**Background**

Cabinet builders join field wiring to internal wiring in long rows along a mounting rail. They need a one-pole screw feed-through terminal block for 10 mm² conductors. The maker moulds and presses electrical parts and expects to sell 2,000,000 blocks a year. Jumpers, markers and end plates are sold separately.

**Goals**

- Carry 57 A at 1,000 V to IEC 60947-7-1, with 8 kV impulse, pollution degree 3, and 1.2 kA for one second.
- Clamp copper wires from 1.5 to 10 mm², stripped 12 mm. Each entry passes gauge B6, a 5.3 mm pin.
- Work at 1.2 N m and survive 1.9 N m from a careless hand.
- Keep the joint tight as the insulation ages and the cabinet vibrates.
- Leave no room for a wire to be pushed in beside the clamp unnoticed.
- Keep the screws captive, and live metal out of a finger's reach in a closed row (IP20).
- Snap straight onto the rail by hand, and come off with a screwdriver from either side.
- Cost no more than €0.40 to make.

**Constraints**

- Rail: IEC 60715 TH 35, 35 mm wide, with lips 1 mm thick.
- Pitch: 9.9 mm, set by existing jumpers. These are 7.55 mm wide and held by M3 screws.
- Size: at most 70 mm across the rail and 45 mm above its face.
- Screwdriver: ISO 2380 blade, 1.0 x 5.5 mm, used from the front.
- Markers: existing tags snap into undercut notches 3.15 mm apart, about 1.1 mm wide at the neck and 2 mm inside.
- Insulation: flame class V-0.
- Tooling: the moulds fill no wall thinner than 0.6 mm.
- Assembly: the machines insert pieces and drive screws. They do not glue, rivet or weld.

The designer's answer:

**What 9.9 mm has to hold**

The pitch is the tightest number in the brief, so I start there. A 5.3 mm pin has to pass through whatever squeezes the wire, and that part needs side walls. A housing closed on both sides, with 0.9 mm walls, leaves 8.1 mm. Take off 0.2 mm of play on each side and two 1.2 mm steel walls, and 5.3 mm remains, with nothing over for the pin. Walls at the moulds' limit of 0.6 mm would make room, but a closed box also needs a lid, which is one more piece. So I leave one broad side open and let the next block's back wall cover it; an end plate closes the last block. The clamp can then be 8.6 mm wide outside and 6.2 mm inside.

The force comes next. With the usual torque factor of 0.2, an M4 screw at 1.2 N m gives 1.2 / (0.2 x 0.004) = 1,500 N. At 1.9 N m it gives about 2,400 N. Plastic creeps under loads like that, so none of it may sit in the force loop.

One way to keep the loop in metal is a brass bar drilled for the wires and tapped for the screws. Round a 5.3 mm bore it comes to roughly 32 x 8.6 x 8.7 mm, about 16 g of brass. The other way is to split the jobs: a flat copper bar carries the current, and a folded steel yoke round each end supplies the force. The bar then weighs about 3 g. At a €0.40 limit that settles it.

**A screw that stays where it is**

If the screw travelled with the clamp, its head would rise 5.55 mm on opening. I want 5 mm of tower above the head to keep fingers off, so the block would stand over 45 mm above the rail. Instead the screw's tip bears on the bar and the yoke climbs the thread, 0.7 mm a turn. It lifts the wire against the bar's underside. The head stays put and the block stands 39.8 mm above the rail's face.

Open, the yoke's floor lies 6 mm below the bar. It closes to 0.45 mm, well under the 1.4 mm of a solid 1.5 mm² wire. The floor is a vee trough that centres the wire. A tail sweeps down from its entry end and rises with it, shutting the space underneath where a misfed wire could go. At full lift its tip is still just below the throat's sill, so a wire cannot land under it.

The yoke is S355 strip, 1.2 mm thick, folded so that its ends overlap as a double roof. Both layers are tapped together. That gives 2.2 mm of thread below the countersink, just over three pitches; one layer would give less than two. A solid rib round the bottom bends stiffens the trough. At four million a year the yoke is pierced, blanked and folded round a mandrel. The rib is then upset in a sizing die, and the part is tapped, case-hardened and zinc plated. One yoke serves both ends, turned half a turn.

The bar is ETP copper, 2 mm thick, with tongues 5.7 mm wide: 11.4 mm², or 9.6 mm² through the grooves and bevels, which makes 6 A/mm² at 57 A. The M3 jumper hole sits in a middle widened to 6.4 mm, which still leaves only 6.8 mm² beside it. The bar is stamped from half-hard strip, has its grooves and bevels coined, is trimmed, tapped M3 and then tinned.

The screws are cold headed from 23MnB4, slotted, thread rolled, hardened and zinc plated. A 6.1 mm rim under the head makes them captive. It sits just below a flat in the tower's bore that stands 0.3 mm over it. Backed out, the rim has to drag up that flat. The thread leaves the open yoke after 2.65 mm, with the rim still gripped 2 mm below the flat's end.

**Feet that are part of the housing**

A rigid hook opposite one sprung foot would be easier to mould, but it has to be tilted onto the rail and comes off from one side only. A separate steel foot adds a piece and an assembly step. I make both feet sprung and mould them with the housing.

Each hook reaches about 1 mm behind the rail's lip, and its nose hangs on two thin webs. To clear the lip the nose shifts 1.05 mm. A straight web 0.6 mm thick and 7.4 mm long would strain 3 x 0.6 x 1.05 / 7.4² = 3.5% at its ends. The moulds fill nothing thinner, so I flare the webs to about 0.9 mm at both ends to spread the bending. I also let the hook's face fall 0.4 mm toward the web to lengthen it. I estimate 3.3% at full release, which is high. The housing therefore has to be moisture-conditioned, and a stop between the webs limits overtravel. The webs stand 0.9 mm back from the open side, so they spring clear of the next block.

**Plastic and air round live metal**

The housing is PA6 V0, injection moulded, with the tool parted at the back face. Ribs and pockets run toward the open side with 0.5 degree of draft. One slide forms the two screw bores and one forms each wire funnel. Thick lumps in the towers and shoulders are cored from the back.

8 kV at pollution degree 3 asks for 8 mm of air. The lowest live point is the open yoke's tail, 8.1 mm above the rail's face, with the chamber floor in between. That floor slopes away to leave more than 1.5 mm of air below the tail, so the surface path is not cut short there.

Two snap fingers hold the bar on its seats, their barbs overlapping it by 0.3 mm. The snap is light; it only has to hold until the screws stand in their bores.

**Putting it together**

Nothing is bought in. A yoke slides over each end of the bar, tail outward. This set is pressed into the housing from the open side until the fingers click. The screws go down the towers and are driven into the yokes until their rims snap out below the flats. Each clamp is run once and left open.

**Check against the brief**

- **Size and pitch:** met, at 60 mm across the rail (70 allowed), 39.8 mm above its face (45 allowed) and 9.9 mm pitch.
- **Rail, jumper and markers:** met on size. The rail recess is slightly under 35 mm when free, so the feet grip. The jumper channel is 8.9 mm wide for jumpers of 7.55 mm, and the notches follow the given pitch and shape.
- **Wires:** the closing gap is met; the pin is to be gauged. It has about 5.35 mm between sill and bar, so only 0.05 mm to spare. Moulding tolerance can take that, so the sill has to drop; the raised tail leaves about 0.2 mm for it. With a thin wire at its stop, a 12 mm strip ends just inside the throat; insulation over 6 mm thick is held at the throat's mouth, with the copper still right through the yoke.
- **Screwdriver:** met. The slot is 1.2 mm wide for the 1.0 mm blade. The bore is about 5.8 mm across at the flat for the blade's 5.5 mm, so the blade turns slightly off centre.
- **Torque:** to be tested. At 1.5 kN I estimate 900 MPa in the trough and 1,300 MPa at the thread's edge, against about 1,500 MPa for the case. At 1.9 N m the thread's edge would exceed that locally and the trough would come close, though I expect the yoke as a whole to hold to about 3 kN. If either place cracks in the test at 1.9 N m, the yoke needs slightly thicker strip or more metal round the thread. The upset rib also needs a tool trial.
- **Lasting grip:** no plastic lies in the force loop. Vibration is to be tested.
- **Misfed wire:** the tail closes the space by layout; thin stranded wire is to be tested.
- **Captive screws:** to be tested, since they rely on friction at the flat.
- **Air gap to the rail:** met, 8.0 mm against 8 mm with all play taken up, even measured straight through the plastic. The real way through air, round the floor's front edge, is longer.
- **Surface path:** to be measured. I estimate 14 mm over a neighbour's back, with nothing to spare. 1,000 V at pollution degree 3 allows 14 mm only with a CTI of at least 400, so the plastic must reach that.
- **57 A and 1.2 kA:** to be tested. The neck sees 1,200 / 6.8 = 176 A/mm² in a fault, but it is short and has wider copper on both sides.
- **IP20:** to be tested. I expect the test finger to stop about 1.5 mm from the raised tail.
- **Snap on and off:** to be tested, because of the strain in the webs.
- **V-0:** not shown yet. The grade is still to be named, and must be certified V-0 at the webs' 0.6 mm.
- **Tooling and assembly:** the foot webs sit at the 0.6 mm filling limit, so filling is to be tested. Assembly needs only insertion and screwdriving.
- **€0.40:** not costed. Material, moulding, pressing, plating and assembly have to be added up before tools are ordered. The small copper bar, the moulded feet, the shared yoke and the missing second wall all serve it.

design.py (build123d, millimetres) builds the pieces and their assembly, and ends with product, the parts list, where each made piece names the folder of its shop programs. Its other words: bodies: what moves as one, the first standing still; joins: how the copies of a body hold; joints: a tree, each at 0 in the pose drawn; stops: copies that meet at the end of a range; couples: gears, screws, belts and cables; order: each copy with the way it comes from, and how far; show: about six seconds of the product at work; stands: false if it is held, hung or bolted down; mounted: what a wall, door or bench holds; limbs: a latch, tab or flap that bends as part of its piece; yearly: how many are made in a year; spec: the ratings, loads, sizes and flows of such a product; tools: tool points with their payload.

FILE: design.py
from math import degrees

from build123d import *


# The open side is y = 0, the back y = THICK. Outlines are corners (x, z) or (x, z, radius) of the right half.
THICK, HEIGHT, BACK_WALL, DRAFT = 9.9, 46.5, 0.9, 0.5
DEEP = THICK - BACK_WALL
CLAMP_X, AXIS_Y = 12, 4.6

# Current bar; the ISO metric thread takes a screwed jumper
BAR_Z, BAR_T, BAR_L, BAR_W, BAR_STEP_W, TONGUE_W, JUMPER_THREAD = 26, 2, 32.1, 6.4, 6, 5.7, 3
BAR_TOP, BAR_PLAY = BAR_Z + BAR_T, 0.1
BAR_EDGE = [(4.1, BAR_W / 2), (4.5, BAR_STEP_W / 2), (5.3, BAR_STEP_W / 2), (5.9, TONGUE_W / 2), (BAR_L / 2, TONGUE_W / 2, 1)]
GROOVE_X, GROOVE_PITCH, GROOVES, GROOVE_DEPTH = 6.8, 0.8, 11, 0.2
# The tongues' bevels, across and up, clear the yokes' troughs and upper bends, and lead the wire in
BEVEL, BEVEL_FROM, TOP_BEVEL, TOP_BEVEL_FROM, END_BEVEL = 0.8, 8.8, (0.75, 0.4), 7.6, 0.4

# Clamping screw M4 x 0.7, threaded up to its head, of which only the rim shows under the tower; its slot takes an ISO 2380 blade 1.0 x 5.5
THREAD, PITCH, SHANK_L, BLANK_D, RIM_D, RIM_H = 4, 0.7, 10.5, 3.55, 6.1, 0.45
HEAD_D, HEAD_H, EDGE_R, SLOT_W, SLOT_DEPTH, TIP = 5.3, 3, 0.2, 1.2, 1.4, 0.3
SCREW_L, THREAD_L, RIM_TOP = SHANK_L + HEAD_H, SHANK_L - PITCH, SHANK_L + RIM_H
RIM = [(HEAD_D / 2, SHANK_L), (RIM_D / 2, SHANK_L + EDGE_R), (RIM_D / 2, RIM_TOP), (HEAD_D / 2, RIM_TOP)]

# Yoke, about the screw's axis: z = 0 on its floor, the wire enters from +x
STRIP, BEND_R, LAP_GAP, CORNER_R = 1.2, 1, 0.2, 0.3
YOKE_L, YOKE_W, YOKE_Z = 7.8, 8.6, 20
FLANK, OUTER_FLANK, TROUGH_FROM, TROUGH_TO = 1.5, 2.5, -2.2, 2.3  # the trough's flanks rise at 45 degrees
RIB_W, RIB_R, RIB_EDGE_R = 2.8, 1.4, 0.5  # the rib is solid: a hollow behind it would hold the mandrel
INSIDE = YOKE_W / 2 - STRIP
FLOOR, SOLE = INSIDE - FLANK, YOKE_W / 2 - OUTER_FLANK
TROUGH_IN = [(INSIDE, FLANK, BEND_R), (FLOOR, 0, BEND_R)]
TROUGH_OUT = [(YOKE_W / 2, OUTER_FLANK - STRIP, BEND_R), (SOLE, -STRIP, BEND_R)]
ROOF = BAR_TOP + BAR_PLAY / 2 - YOKE_Z
LID = ROOF + STRIP + LAP_GAP
WALL_FOOT, ROOF_END = 1.4, 2.45
WALL_CHAMFER = [(YOKE_L / 2, 1.6), (TROUGH_TO, -0.2)]
WINDOW_W, WINDOW_SILL, LOCK_SILL, WINDOW_Y, LOCK_W, SILL_CROWN = 3.1, 7.15, 7.7, 2.6, 2.6, 0.2
PILOT_D, PILOT_Z = 2.9, 4.8
NICK_D, NICK_DEPTH, COUNTERSINK = 1.4, 0.5, 4.4  # both kept shallow, to leave metal round the thread
TAIL_X, TAIL_DROP = TROUGH_TO + BEND_R + STRIP, 5.2
TAIL_EDGE = [(FLOOR, 0), (SOLE, -STRIP), (2.7, -STRIP - BEND_R), (2.9, -3.3), (1.1, -TAIL_DROP)]
SHUT_GAP = TONGUE_W / 2 - BEVEL - FLOOR  # left over the floor when the flanks meet the bevels
STROKE = round(BAR_Z - YOKE_Z - SHUT_GAP, 2)
TURNS = STROKE / PITCH

# DIN foot for the IEC 60715 rail TH 35: the lips' edges wedge on the inner webs and spread them 0.1; the hooks then reach 1 behind them
RAIL_W, RAIL_Z, RAIL_SLOT, RECESS_X, HOOK_X = 35, 6.7, 1.4, 17.2, 16.45
HOOK_RAKE = 0.4  # the hook falls toward its web to lengthen it, as the mould fills no thinner one
HOOK_Z = RAIL_Z - RAIL_SLOT
WEB_TOP, LEDGE_Z, UNDER_Z, ROOT_Z, DECK_Z, STOP_Z = 12.3, 12.25, 12.4, 12.6, 12.95, 8.75
FLARE_R = 6  # each web is 0.6 thick at its waist and flares to 0.9 at both ends, so that it bends with even strain
LEDGE_X, BEAD_R, FOOT_PAD_R = 26, 0.75, 0.6
NOSE = [(15.7, ROOT_Z), (15.7, WEB_TOP), (17.6, WEB_TOP, 0.5), (17.8, 10.9, FLARE_R), (17.55, 6.1, FLARE_R), (RECESS_X, HOOK_Z - HOOK_RAKE, 0.4),
        (HOOK_X, HOOK_Z, 0.15), (HOOK_X, 3.1, 5), (18.2, -0.15, 1.2)]
INNER_WEB = [(19.7, 5.7, 0.5), (20.1, WEB_TOP, 0.5), (18.55, WEB_TOP, 0.5), (18.4, 10.8, FLARE_R), (18.2, 6.7, FLARE_R), (18.2, 4.3, 0.6)]
NOSE_CORE = [(17.35, 3.7, 0.5), (17.7, 2.3, 3), (18.7, 0.7, 0.5)]
WIDE_FOOT = dict(
    side=-1,
    contour=NOSE + [(31.2, 2.3, 2), (31.2, 5.5, 0.8), (30.2, 5.5, 0.5), (28.8, 4.6, 1), (28.1, 3.25, 0.2), (26.5, 3.35, 0.6), (26.7, 5.4, FLARE_R),
                    (27.85, 10.1, FLARE_R), (28.4, 11.2, 0.5), (30.2, 11.2), (31.2, 11.7), (31.2, ROOT_Z)],
    window=INNER_WEB + [(25.5, 3.35, 0.5), (26.1, 5.5, FLARE_R), (27.2, 10, FLARE_R), (27.4, 11.2, 0.5), (25.35, 11.2, 0.4), (24.3, 8.3, 8), (22.5, 5, 0.4)],
    stop_core=[(21.1, 11.5, 0.4), (24.3, 11.5, 0.5), (22.4, 6.7, 0.4), (21.3, 6.7, 0.2), (21.5, 7.5, 0.5), (21.1, 8.1)],
    nose_core=NOSE_CORE + [(24, 1.95, 0.3), (24, 2.8, 0.3)],
    lip_wall=[(27.1, 3.3), (28.1, 5.4, 0.4), (30.4, 5.4), (30.4, 3.3)],
    pads=[(21.8, 3.2), (20, 1)], stop_x=25.2, stop_depth=THICK, bead_x=31.1,
)
NARROW_FOOT = dict(
    side=1,
    contour=NOSE + [(27.6, 2, 1.5), (27.6, 5, 0.7), (26.4, 5, 0.4), (26, 3.5, 0.2), (24.15, 3.8, 0.4), (24.35, 5.6, FLARE_R),
                    (25.35, 10, FLARE_R), (25.9, 11.7, 0.5), (27.3, 11.7), (27.3, ROOT_Z)],
    window=INNER_WEB + [(23.15, 3.85, 0.5), (23.7, 5.6, FLARE_R), (24.7, 10, FLARE_R), (25.05, WEB_TOP, 0.5), (23.3, WEB_TOP, 0.5), (22.5, 5.1, 0.6)],
    stop_core=[(20.9, 11.9, 0.6), (22.4, 11.9, 0.6), (21.8, 6.3, 0.4), (20.9, 6.3, 0.4)],
    nose_core=NOSE_CORE + [(23.4, 2, 0.5), (23.4, 3.1, 0.5)],
    lip_wall=[(25.1, 3.3), (25.5, 4.9, 0.3), (26.9, 4.9), (26.9, 3.3)],
    pads=[(20.6, 3.45), (20, 1)], stop_x=23.6, stop_depth=DEEP, bead_x=27.3,
)
# The webs stand back from the open side, so that they spring clear of the next block
RELIEF_DEPTH = 0.9
RELIEF = [(14.6, 13.6), (14.6, 12.45), (13, 12.45), (13, STOP_Z), (16.2, STOP_Z), (16.2, -1), (33, -1), (33, LEDGE_Z), (24.4, LEDGE_Z, 0.6), (24.4, 13.6)]
STOP_TIP = [(19.5, STOP_Z), (19.5, 5.1), (22.7, 4.6)]

# Housing: its outline, and the pockets from the open side with their depths
TOWER_X, CHANNEL_X, PARTITION_Z, THROAT_X, TUBE_Z, TUBE_D = 5.1, 4.45, 38.9, 16.9, 39.1, 7.8
END_CENTRE, END_R = (38.3, 26.7), 15.6
WIRE_STOP_IN, WIRE_STOP_OUT, GUIDE_X, SLOPE_X, BLOCK_X, BAND_Z = 4.7, 5.75, 16.25, 8.7, 19.65, 38
SEAT_Z = BAR_Z - BAR_PLAY / 2
PAD_X = 16.2  # a pad over each throat locates the bar's end and guides the yoke
# IEC 60664-1, 1000 V: the floor falls far enough to leave over 1.5 of air round the live tail, so creepage to the rail passes 14
FLOOR_FOOT_X = 14.7
SOFFIT = 57.85  # x + z along the shoulder's underside
BODY = [(14.2, 7.05), (14.5, RAIL_Z), (16.1, RAIL_Z, 0.4), (16.1, UNDER_Z), (27.45, UNDER_Z), (27.45, 13.9), (28.35, 14.5, 0.5), (27.6, 15.6),
        (25.6, 35.4), (26.3, 36.6, 0.4), (25.65, 37.35, 0.25), (25.25, 36.95), (16.35, 45.85), (16.85, 46, 0.15), (16.4, HEIGHT, 0.3),
        (TOWER_X, HEIGHT, 0.7), (TOWER_X, TUBE_Z), (7.9, 39.6), (7.9, 38.35, 0.4), (CHANNEL_X, 34.9, 1.5), (CHANNEL_X, 27)]
SHELF = [(5.9, 45.6, 0.5), (5.9, 40.1, 0.4), (9.5, 40.6, 0.35), (9.5, 39.8, 0.35), (SLOPE_X, 39.7), (SLOPE_X, 38.5)]
TOWER_POCKETS = [
    (SHELF + [(CLAMP_X, 36), (SOFFIT - 36, 36), (14.8, SOFFIT - 14.8), (14.8, 45.6, 0.5)], 1.5),
    (SHELF + [(CLAMP_X, 38.5), (CLAMP_X, 45.6)], 2.1),
]
CHAMBER = [(WIRE_STOP_IN, 17.8, 0.4), (WIRE_STOP_IN, SEAT_Z), (WIRE_STOP_OUT, SEAT_Z), (WIRE_STOP_OUT, 17.85, 0.4), (7.6, 17.85),
           (FLOOR_FOOT_X, DECK_Z), (25.6, DECK_Z, 0.7), (25.6, 14.45, 0.7), (24, 14.45), (21.7, 16.5), (21.7, 17.9, 0.4), (THROAT_X, 19.1),
           (THROAT_X, BAR_Z), (PAD_X, BAR_Z), (PAD_X, BAR_TOP), (18, BAR_TOP), (BLOCK_X, 29.5),
           (BLOCK_X, BAND_Z, 2), (GUIDE_X, BAND_Z), (GUIDE_X, 37.2, 0.2), (15.75, 37.2, 0.2),
           (15.35, 38.1), (15.35, TUBE_Z), (SLOPE_X, TUBE_Z), (SLOPE_X, 38, 0.5), (5.3, 34.6), (5.3, BAR_TOP + BAR_PLAY)]
SHOULDER_POCKETS = [
    ([(GUIDE_X, 37.5), (SOFFIT - 37.5, 37.5), (GUIDE_X, SOFFIT - GUIDE_X, 0.5)], 3.2),
    ([(18, BAR_TOP), (22.62, 32.2), (23.5, SOFFIT - 23.5, 0.4), (SOFFIT - BAND_Z, BAND_Z), (18, BAND_Z)], 6.4),
    ([(GUIDE_X, 38.8, 0.3), (SOFFIT - 38.8, 38.8, 0.4), (GUIDE_X, SOFFIT - GUIDE_X, 0.5)], DEEP),
]
BOX_FLOOR = 8.05
BOX = [(1, 8.3), (1, BOX_FLOOR), (7.4, BOX_FLOOR), (8.25, 8.7, 0.9), (9.1, BOX_FLOOR), (15.3, BOX_FLOOR, 0.4), (15.3, 12.05, 0.3), (FLOOR_FOOT_X - 0.4, 12.05), (7.3, 16.8)]
TRACK, TRACK_DEPTH = [(7.75, 18), (PAD_X - 0.1, 18), (PAD_X - 0.1, 37.1), (7.75, 37.1)], 0.2
SNAP_ROOM = 0.3  # between the bar and the barbs, so that they always click in
BARB_Y, HEEL_Y = AXIS_Y - TONGUE_W / 2 - SNAP_ROOM, AXIS_Y + TONGUE_W / 2 + BAR_PLAY
# Ribs on the back wall with the y of their faces: partition, tower leg, yoke guide, bar seat, pilaster
RIBS = [([(-5.2, BAR_Z), (5.2, BAR_Z), (5.2, PARTITION_Z), (-5.2, PARTITION_Z)], DEEP),
        ([(TOWER_X, 35.1), (8.3, 38.2), (8.3, 40), (TOWER_X, 40)], 6.2),
        ([(5, 31.8), (7.7, 31.8), (7.7, 37.5), (5, 34.8)], 6.2),
        ([(6.8, 17.4), (7.7, 17.4), (7.7, 28.3), (6.8, 28.3)], HEEL_Y),
        ([(7.4, 7.6), (9.1, 7.6), (9.1, 14), (7.4, 14)], 7.2)]
EJECTOR_PADS = [(5.6, 31.95, 1.05), (8.2, 16.5, 0.75), (20.8, 15.8, 0.8)]
EJECTOR_MARKS = [pad[:2] for pad in EJECTOR_PADS] + [(15.3, 7.4), (25.6, 15.9), (18.2, 43.05), (20.4, 40.85), (22.65, 38.6)]
MARK_R, MARK_DEPTH = 0.5, 0.05
SOCKET, SOCKET_D, SOCKET_MOUTH, SOCKET_DEPTH, SOCKET_BOSS_R = (23.05, 15.9), 2, 2.4, 2.2, 2.05
BOSS_Z, BOSS_D, BOSS_BORE = 16.35, 5.6, 3.6
SET_BACK = 1.5
BOSS_RELIEF = [(WIRE_STOP_IN, 13), (WIRE_STOP_IN, 20)]
SLOPE_RELIEF = [(5, 34), (9.3, 38.2), (SLOPE_X, 39.7), (5, 39)]
SLOPE_BLEND = [(5.3, 0), (5.8, SET_BACK, 1), (CLAMP_X, SET_BACK), (CLAMP_X, 0)]  # x, y
GATE_Z, DOME_R, DOME_H = 11.4, 9.5, 0.95
BAR_LEAD_IN = [(0, 24.7), (1.7, BAR_Z), (1.7, BAR_TOP + 0.1), (0, 28.95)]  # y, z
YOKE_LEAD_IN = [(PAD_X - 0.2, 0), (THROAT_X + 0.3, 0), (PAD_X - 0.2, 0.9)]  # x, y
# Snap fingers over the bar, and the hooked fingers in the box: x from and to, and the side view (y, z)
FINGER_X, BOX_FINGER_X, BARB = (6.1, 7.6), (7.5, 9), 0.3
BARB_Z, FINGER_Z = BAR_TOP - BARB, BAR_TOP - BAR_PLAY / 2  # the fingers hold the bar down on its seats
FINGERS = [(*FINGER_X, [(0.1, BAR_TOP + 0.1), (BARB_Y - 0.6, BARB_Z), (BARB_Y, BARB_Z), (BARB_Y, FINGER_Z), (HEEL_Y, FINGER_Z), (HEEL_Y, BAR_TOP - 0.7),
                        (THICK, BAR_TOP - 0.8), (THICK, 29.9), (0.6, 28.85)]),
           (*BOX_FINGER_X, [(0.1, 13.5), (0.9, 13, 0.8), (2.2, 13.28), (THICK, 13), (THICK, 14.7), (0.1, 14.4)])]
# Marker notches: along the shoulder, out of it
NOTCH = [(0.95, 0.3), (0.55, -0.95), (1, -1.4, 0.3), (1, -2, 0.3)]
FIRST_NOTCH, NOTCH_PITCH, NOTCHES, NOTCH_DEPTH, SHOULDER_ANGLE = (17.55, 44.65), 3.15, 4, 5.5, 45
# Screw bore and the slot beside it: from the axis, z
BORE_D, MOUTH_D = 6.15, 6.3
# A flat on the tube's thin front wall stands over the head's rim. Backed out, the rim drags up it, and is still gripped 2 below
# its end when the thread has left the open yoke
GRIP, RUN_OUT = 0.3, YOKE_Z + LID + STRIP - BAR_TOP
GRIP_Y, GRIP_TOP = RIM_D / 2 - GRIP, BAR_TOP + RIM_TOP + RUN_OUT + 2
RETAINER = [(TUBE_D / 2, TUBE_Z - 1), (GRIP_Y, TUBE_Z - 1), (GRIP_Y + 0.05, GRIP_TOP), (TUBE_D / 2, HEIGHT)]
TOWER_SLOT = [(1.2, TUBE_Z - 0.2), (1.25, 43.6), (1.7, 44.5), (1.75, HEIGHT + 1)]
TOWER_CORE = [(5.9, 39.8, 0.4), (9, 39.8, 0.4), (9, 45.6, 0.4), (5.9, 45.6, 0.4)]
SHOULDER_CORE = [(15, 45.6, 0.4), (15, 44.1, 0.4), (20.5, 38.6), (20.5, 29, 0.4), (22.9, 32.3), (24.7, 36.3, 0.4), (15.6, 45.6)]
TOWER_CORE_Y, SOCKET_CORE_Y = 7.4, 4  # floors of the coring from the back
# Wire funnel for the IEC 60947-1 gauge B6, a pin of 5.3: x, y from and to, z from and to
# Its long throat stops the IEC 61032 test finger; its roof lies above the bar's wire face, its sill above the raised tail's tip
FUNNEL = [(16, 1.6, 7.6, 20.7, 26.3), (19.3, 1.55, 7.65, 20.3, 26.35), (20.8, 0.8, 9.1, 19.5, 28.3), (26, 0.6, 9.3, 17.7, 35)]
FUNNEL_FACET = [(22.6, 4.5, 18.9), (17, 2.2, 20.6), (19.8, 4.5, 20.9)]

CUT = Mode.SUBTRACT


def outline(corners):
    """A face through corners (u, v), or (u, v, radius) where they are round."""
    face = Face(Wire.make_polygon([c[:2] for c in corners]))
    for u, v, radius in (c for c in corners if len(c) == 3):
        face = face.fillet_2d(radius, face.vertices().sort_by_distance((u, v))[:1])
    return face if face.normal_at().Z > 0 else -face


def sided(corners, side):
    return [(side * u, *rest) for u, *rest in corners]


def whole(half):
    return half + sided(half, -1)[::-1]


def pair(corners, sides=(1, -1)):
    return [outline(sided(corners, side)) for side in sides]


def discs(x, z, radius, sides=(1, -1)):
    return [Pos(side * x, z) * Face(Wire.make_circle(radius)) for side in sides]


def both(*solids):
    return [*solids, *(solid.mirror(Plane.YZ) for solid in solids)]


def drafted(faces, start, end):
    """Prisms through the housing's thickness that narrow from y = start to y = end."""
    pull = Vector(0, end - start, 0)
    prisms = [Solid.extrude(Plane.XZ.offset(-start) * face, pull) for face in faces]
    return [p.draft(p.faces().filter_by(Plane.XZ, reverse=True), Plane((0, start, 0), z_dir=pull), DRAFT) for p in prisms]


def funnel():
    """The room of the right wire entry."""
    with BuildPart() as room:
        for x, y0, y1, z0, z1 in FUNNEL:
            with BuildSketch(Plane.YZ.offset(x)):
                add(outline([(y0, z0), (y1, z0), (y1, z1), (y0, z1)]))
        loft(ruled=True)
        for side in (1, -1):
            a, b, c = (Vector(x, AXIS_Y + side * y, z) for x, y, z in FUNNEL_FACET)
            split(bisect_by=Plane(a, z_dir=(c - a).cross(b - a) * side))
    return room.part


def tower_room():
    """The right tower's slot, which ends on the screw tube, and the bore with its flat."""
    low, high = TOWER_SLOT[0][1], TOWER_SLOT[-1][1]
    with BuildPart() as room:
        with BuildSketch(Plane.YZ.offset(CHANNEL_X)), Locations((AXIS_Y, 0)):
            add(outline(whole(TOWER_SLOT)))
        extrude(amount=CLAMP_X - CHANNEL_X)
        with Locations((CLAMP_X, AXIS_Y, (low + high) / 2)):
            Cone((TUBE_D + MOUTH_D - BORE_D) / 2, TUBE_D / 2, high - low, mode=CUT)
            Cone(BORE_D / 2, MOUTH_D / 2, high - low)
        with BuildSketch(Plane.YZ.offset(CLAMP_X)), Locations((AXIS_Y, 0)):
            add(pair(RETAINER, [-1]))
        extrude(amount=BORE_D / 2, both=True, mode=CUT)
    return room.part


def slope_relief():
    """What the right slanted wall's edge loses as it sweeps back from the open side."""
    with BuildPart() as relief:
        with BuildSketch():
            add(outline(SLOPE_BLEND))
        extrude(amount=HEIGHT)
        add(drafted([outline(SLOPE_RELIEF)], 0, AXIS_Y), mode=Mode.INTERSECT)
    return relief.part


def back_coring():
    return drafted(discs(*SOCKET, SOCKET_D / 2), THICK, SOCKET_CORE_Y) + drafted(pair(TOWER_CORE) + pair(SHOULDER_CORE), THICK, TOWER_CORE_Y)


def finger(x0, x1, side_view):
    with BuildPart() as arm:
        with BuildSketch(Plane.YZ.offset(x0)):
            add(outline(side_view))
        extrude(amount=x1 - x0)
        add(drafted([outline([(x0, 0), (x1, 0), (x1, HEIGHT), (x0, HEIGHT)])], THICK, 0), mode=Mode.INTERSECT)
    return arm.part


def foot(side, contour, window, stop_core, nose_core, lip_wall, pads, stop_x, stop_depth, bead_x):
    """A hollow nose with hook and screwdriver lip on two spring webs, the overtravel stop between them, and the ledge above."""
    with BuildPart() as latch:
        add(drafted(pair(contour, [side]), THICK, 0) + drafted(pair(lip_wall, [side]), THICK, DEEP))
        with BuildSketch(mode=Mode.PRIVATE) as hollow:
            add(pair(nose_core, [side]))
            for pad in pads:
                add(discs(*pad, FOOT_PAD_R, [side]), mode=CUT)
        add(drafted(pair(window, [side]), THICK, 0) + drafted(pair(stop_core, [side]), 0, stop_depth) + drafted(hollow.faces(), 0, DEEP), mode=CUT)
        with BuildSketch(Plane.XZ):
            add(pair(RELIEF, [side]))
            add(pair(STOP_TIP + [(stop_x, STOP_Z)], [side]), mode=CUT)
        extrude(amount=-RELIEF_DEPTH, mode=CUT)
        with BuildSketch(mode=Mode.PRIVATE) as ledge:
            add(pair([(LEDGE_X, LEDGE_Z), (bead_x, LEDGE_Z), (bead_x, DECK_Z), (LEDGE_X, DECK_Z)], [side]))
            add(discs(bead_x, DECK_Z - BEAD_R, BEAD_R, [side]))
        add(drafted(ledge.faces(), THICK, 0))
    return latch.part


def make_housing():
    with BuildPart() as housing:
        # Body with its concave ends
        with BuildSketch(mode=Mode.PRIVATE) as body:
            add(outline(whole(BODY)))
            add(discs(*END_CENTRE, END_R), mode=CUT)
        add(drafted(body.faces(), THICK, 0))
        # Tower windows round the screw tubes
        for corners, depth in TOWER_POCKETS:
            add(drafted(pair(corners), 0, depth), mode=CUT)
        with Locations((0, AXIS_Y, TUBE_Z - 0.2)), GridLocations(2 * CLAMP_X, 0, 2, 1):
            Cylinder(TUBE_D / 2, HEIGHT - TUBE_Z, align=(Align.CENTER, Align.CENTER, Align.MIN))
        # Clamp chambers, the box over the rail and the shoulders' coring
        with BuildSketch(mode=Mode.PRIVATE) as rooms:
            add([outline(whole(CHAMBER)), outline(whole(BOX))])
            for pad in [*EJECTOR_PADS, (*SOCKET, SOCKET_BOSS_R)]:
                add(discs(*pad), mode=CUT)
            add(discs(0, BOSS_Z, BOSS_D / 2, [1]), mode=CUT)
        add(drafted(rooms.faces(), 0, DEEP) + drafted(pair(TRACK), DEEP, DEEP + TRACK_DEPTH), mode=CUT)
        for corners, depth in SHOULDER_POCKETS:
            add(drafted(pair(corners), 0, depth), mode=CUT)
        # Boss, slanted walls and decks stand back from the open side
        add(drafted([outline(whole(BOSS_RELIEF))], 0, SET_BACK) + both(slope_relief()), mode=CUT)
        with BuildSketch(Plane.XZ):
            add(pair(RELIEF))
        extrude(amount=-RELIEF_DEPTH, mode=CUT)
        # Lead-ins for bar and yokes
        with BuildSketch(Plane.YZ):
            add(outline(BAR_LEAD_IN))
        extrude(amount=CLAMP_X, both=True, mode=CUT)
        with BuildSketch(Plane.XY.offset(BAR_Z)):
            add(pair(YOKE_LEAD_IN))
        extrude(amount=BAR_Z - BOSS_Z, both=True, mode=CUT)
        # Ribs, snap fingers, feet, and the dome opposite the gate
        for corners, front in RIBS:
            add(drafted(pair(corners), THICK, front))
        with Locations(Plane.XZ.offset(DOME_H - DEEP - DOME_R) * Pos(0, GATE_Z)):
            dome = Sphere(DOME_R, mode=Mode.PRIVATE).split(Plane.XZ.offset(-DEEP))
        add([dome, *both(*(finger(*sizes) for sizes in FINGERS)), foot(**WIDE_FOOT), foot(**NARROW_FOOT)])
        # Marker notches, funnels, screw bores, the boss's bore and the sockets for an end plate
        with BuildSketch(mode=Mode.PRIVATE) as notches:
            with Locations(Location(FIRST_NOTCH, -SHOULDER_ANGLE)), GridLocations(NOTCH_PITCH, 0, NOTCHES, 1, align=Align.MIN):
                add(outline(whole(NOTCH)))
        add(both(*drafted(notches.faces(), 0, NOTCH_DEPTH), funnel(), tower_room()), mode=CUT)
        add(drafted(discs(0, BOSS_Z, BOSS_BORE / 2, [1]), 0, THICK) + back_coring(), mode=CUT)
        with Locations(Plane.XZ), Locations(*whole([SOCKET])):
            CounterSinkHole(SOCKET_D / 2, SOCKET_MOUTH / 2, SOCKET_DEPTH, 60)
        with BuildSketch(Plane.XZ), Locations(*whole(EJECTOR_MARKS)):
            Circle(MARK_R)
        extrude(amount=-MARK_DEPTH, mode=CUT)
    return housing.part


def bar_outline():
    edge = sided(BAR_EDGE, -1)[::-1] + BAR_EDGE
    return edge + [(x, -y, *r) for x, y, *r in edge[::-1]]


def coining():
    """What is pressed into the tongues: cross vees in the wire face, and bevels on the edges and ends."""
    end, edge = BAR_L / 2, TONGUE_W / 2
    with BuildPart() as marks:
        with BuildSketch(Plane.XZ):
            with Locations(*whole([(GROOVE_X + k * GROOVE_PITCH, 0) for k in range(GROOVES)])):
                RegularPolygon(GROOVE_DEPTH, 4)
            with GridLocations(BAR_L, 0, 2, 1):
                RegularPolygon(END_BEVEL, 4)
        extrude(amount=BAR_W, both=True)
        with BuildSketch(Plane.YZ.offset(BEVEL_FROM), Plane.YZ.offset(-end)), GridLocations(TONGUE_W, 0, 2, 1):
            RegularPolygon(BEVEL, 4)
        extrude(amount=end - BEVEL_FROM)
        with BuildSketch(Plane.YZ.offset(TOP_BEVEL_FROM), Plane.YZ.offset(-end)):
            add(pair([(edge - TOP_BEVEL[0], BAR_T), (edge, BAR_T - TOP_BEVEL[1]), (edge + BEVEL, BAR_T)]))
        extrude(amount=end - TOP_BEVEL_FROM)
    return marks.part


def make_current_bar():
    with BuildPart() as bar:
        with BuildSketch():
            add(outline(bar_outline()))
            Circle(JUMPER_THREAD / 2, mode=CUT)
        extrude(amount=BAR_T)
        add(coining(), mode=CUT)
    return bar.part


def yoke_form():
    """The yoke without its holes."""
    inner, outer, end, side, top = BEND_R, BEND_R + STRIP, YOKE_L / 2, YOKE_W / 2, LID + STRIP
    with BuildPart() as form:
        # The rib runs square round the bottom, flush with walls and floor
        with BuildSketch(Plane.YZ):
            add(outline(whole([(side, PILOT_Z), (side, -STRIP, RIB_R)])))
        extrude(amount=RIB_W / 2, both=True)
        fillet(form.edges().filter_by(Plane.YZ).sort_by(Axis.Z)[:-2], RIB_EDGE_R)
        with BuildSketch(Plane.YZ):
            add(outline(whole([(INSIDE, ROOF), *TROUGH_IN])))
        extrude(amount=end, both=True, mode=CUT)
        # One strip, folded from the lid round the vee trough to the roof
        with BuildSketch(Plane.YZ):
            add(outline([(side, top), (-side, top, outer), *whole(TROUGH_OUT)[::-1], (side, ROOF + STRIP, outer), (0, ROOF + STRIP),
                         (0, ROOF), (INSIDE, ROOF, inner), *whole(TROUGH_IN), (-INSIDE, LID, inner), (side, LID)]))
        extrude(amount=end, both=True)
        with BuildSketch(Plane.XZ):
            add(outline([(end, top), *WALL_CHAMFER, (TROUGH_TO, -STRIP),
                         (TROUGH_FROM, -STRIP), (TROUGH_FROM, WALL_FOOT, CORNER_R), (-end, WALL_FOOT, CORNER_R), (-end, top)]))
        extrude(amount=side, both=True, mode=Mode.INTERSECT)
        # The roof's free end with its lock tongue
        with BuildSketch(Plane.XY.offset(ROOF)):
            add(outline(whole([(end, 0), (end, -ROOF_END, CORNER_R), (LOCK_W / 2, -ROOF_END), (LOCK_W / 2, -side)])))
        extrude(amount=STRIP)
        # Guard tail: it sweeps out and down from the floor
        with BuildPart():
            with BuildSketch(Plane.XZ):
                add(outline([(0, 0), (TAIL_X, 0, outer), (TAIL_X, -TAIL_DROP), (TAIL_X - STRIP, -TAIL_DROP), (TAIL_X - STRIP, -STRIP, inner), (0, -STRIP)]))
            extrude(amount=side, both=True)
            with BuildSketch(Plane.YZ):
                add(outline(whole(TAIL_EDGE)))
            extrude(amount=TAIL_X, mode=Mode.INTERSECT)
        # Nicks in the lid's edges
        with BuildSketch(Plane.XY.offset(LID)), GridLocations(YOKE_L + NICK_D - 2 * NICK_DEPTH, 0, 2, 1):
            Circle(NICK_D / 2)
        extrude(amount=STRIP, mode=CUT)
    return form.part


def yoke_windows():
    """The openings in the upper bends: the wall's side, and corners (x, z). The lock tongue rests on the crown of its window's sill."""
    x, tongue = WINDOW_W / 2, LOCK_W / 2
    return [(1, whole([(x, WINDOW_SILL, CORNER_R), (x, LID)])),
            (-1, whole([(x, LID + 2 * STRIP), (x, LOCK_SILL, CORNER_R), (SILL_CROWN, ROOF), (tongue, ROOF), (tongue, ROOF + STRIP)]))]


def make_yoke():
    with BuildPart() as yoke:
        add(yoke_form())
        for way, corners in yoke_windows():
            with BuildSketch(Plane.XZ.offset(-way * WINDOW_Y)):
                add(outline(corners))
            extrude(amount=-way * INSIDE, mode=CUT)
        # Pilot hole, and the thread through lid and roof
        with BuildSketch(Plane.XZ), Locations((0, PILOT_Z)):
            Circle(PILOT_D / 2)
        extrude(amount=-YOKE_W / 2, mode=CUT)
        with Locations((0, 0, LID + STRIP)):
            CounterSinkHole(THREAD / 2, COUNTERSINK / 2, 3 * STRIP, 90)
    return yoke.part


def make_clamping_screw():
    with BuildPart() as screw:
        with BuildSketch(Plane.XZ):
            add(outline([(0, 0), (THREAD / 2 - TIP, 0), (THREAD / 2, TIP), (THREAD / 2, THREAD_L), (BLANK_D / 2, THREAD_L), (BLANK_D / 2, SHANK_L, EDGE_R),
                         *RIM, (HEAD_D / 2, SCREW_L, EDGE_R), (0, SCREW_L)]))
        revolve(axis=Axis.Z)
        with Locations((0, 0, SCREW_L)):
            Box(HEAD_D, SLOT_W, 2 * SLOT_DEPTH, mode=CUT)
    return screw.part


if __name__ == "__main__":
    housing, bar, yoke, screw = make_housing(), make_current_bar(), make_yoke(), make_clamping_screw()
    assembly = Compound(children=[
        Location() * housing,  # Housing-1
        Location((0, AXIS_Y, BAR_Z)) * bar,  # Current bar-1
        Location((-CLAMP_X, AXIS_Y, YOKE_Z), (0, 0, 180)) * yoke,  # Yoke-1
        Location((CLAMP_X, AXIS_Y, YOKE_Z)) * yoke,  # Yoke-2
        Location((-CLAMP_X, AXIS_Y, BAR_TOP)) * screw,  # Clamping screw-1
        Location((CLAMP_X, AXIS_Y, BAR_TOP)) * screw,  # Clamping screw-2
    ])

ENDS = [("left", 1, -1), ("right", 2, 1)]
FOOT_PIVOT, RELEASE = (22.3, 10.9), RAIL_W / 2 - HOOK_X
FOOT_SWING = round(degrees(RELEASE / (FOOT_PIVOT[1] - HOOK_Z)))
product = {
    "name": "Screw feed-through terminal block, 10 mm2",
    "yearly": 2000000,
    "pieces": {
        "Housing": {"folder": "housing", "material": "PA6 V0", "finish": "#d3c7ae plastic"},
        "Current bar": {"folder": "current_bar", "material": "copper ETP", "finish": "tin"},
        "Yoke": {"folder": "yoke", "material": "structural steel S355", "finish": "zinc steel",  # carbon-manganese strip: its core hardens under the case
                 "threads": [{"male": False, "d": THREAD, "pitch": PITCH, "from": [0, 0, LID + STRIP], "to": [0, 0, ROOF]}]},
        "Clamping screw": {"folder": "screw", "material": "bolt steel 23MnB4", "finish": "zinc steel",
                           "threads": [{"male": True, "d": THREAD, "pitch": PITCH, "from": [0, 0, 0], "to": [0, 0, THREAD_L]}]},
    },
    "bodies": {"frame": ["Housing-1", "Current bar-1"],
               **{f"{end} screw": [f"Clamping screw-{n}"] for end, n, _ in ENDS},
               **{f"{end} yoke": [f"Yoke-{n}"] for end, n, _ in ENDS}},
    # The rims of the screws' heads snap out under the flats in their bores and turn freely there
    "joins": [[copy, "Housing-1", "snap"] for copy in ("Current bar-1", "Clamping screw-1", "Clamping screw-2")],
    "joints": [
        *[{"name": f"{end} screw", "type": "hinge", "on": "frame", "moves": f"{end} screw",
           "at": [side * CLAMP_X, AXIS_Y, TUBE_Z], "axis": [0, 0, -1], "range": [0, 360 * TURNS]} for end, _, side in ENDS],
        *[{"name": f"{end} clamp", "type": "slide", "on": "frame", "moves": f"{end} yoke",
           "at": [side * CLAMP_X, AXIS_Y, BAR_Z], "axis": [0, 0, 1], "range": [0, STROKE]} for end, _, side in ENDS],
    ],
    "couples": [{"follows": f"{end} clamp", "drive": f"{end} screw", "ratio": PITCH / 360, "between": [f"Yoke-{n}", f"Clamping screw-{n}"]} for end, n, _ in ENDS],
    "stops": [{"joint": f"{end} clamp", "at": at, "between": [f"Yoke-{n}", "Current bar-1"]} for end, n, _ in ENDS for at in (0, STROKE)],
    "limbs": [{"name": f"{end} latch", "of": "Housing-1", "box": [[min(side * 16.2, side * 33), -1, -1], [max(side * 16.2, side * 33), THICK + 1, FOOT_PIVOT[1]]],
               "at": [side * FOOT_PIVOT[0], AXIS_Y, FOOT_PIVOT[1]], "axis": [0, -side, 0], "range": [0, FOOT_SWING]} for end, _, side in ENDS],
    "order": [
        {"put": ["Housing-1"]},
        {"group": "metal set", "steps": [{"put": ["Current bar-1"]}, *[{"put": [f"Yoke-{n}"], "from": [side, 0, 0], "travel": 12} for _, n, side in ENDS]]},
        {"put": ["@metal set"], "from": [0, -1, 0], "travel": 15},
        {"put": ["Clamping screw-1", "Clamping screw-2"], "from": [0, 0, 1], "travel": 22},
    ],
    "show": [{"move": {"left latch": FOOT_SWING, "right latch": FOOT_SWING}, "seconds": 0.6},
             {"move": {"left latch": 0, "right latch": 0}, "seconds": 0.3},
             {"move": {"left screw": 360 * TURNS}, "seconds": 1.8},
             {"move": {"right screw": 360 * TURNS}, "seconds": 1.8},
             {"move": {"left screw": 0, "right screw": 0}, "seconds": 1.8}],
    "stands": False,
    "mounted": ["Housing-1"],  # clipped on a TH 35 rail, which is sold apart
    "spec": {"size": [60, THICK, HEIGHT], "mates": [["Housing-1", "DIN foot"], ["Current bar-1", "M3"]],
             "grams": 18.2,
             "swap": {"pull": [0, 0, 1], "grip": "Housing-1", "release": "left latch", "live": False, "tools": True},
             # A screwdriver gives 1.2 N m as rated, 1.9 at most
             "work": [{"drive": f"{end} screw", "by": "hand", "out": f"{end} clamp", "travel": STROKE, "newtons": 1500, "rated": 1200} for end, *_ in ENDS],
             "loads": [{"joint": f"{end} screw", "newton_metres": 1.9} for end, *_ in ENDS],
             "volts": 1000, "amps": 57, "hz": 50, "ka": 1.2, "bil_kv": 8, "watts_lost": 1.82, "cooling": "AN",
             "ip": 20},  # only with the open side covered by the next block or an end plate
}
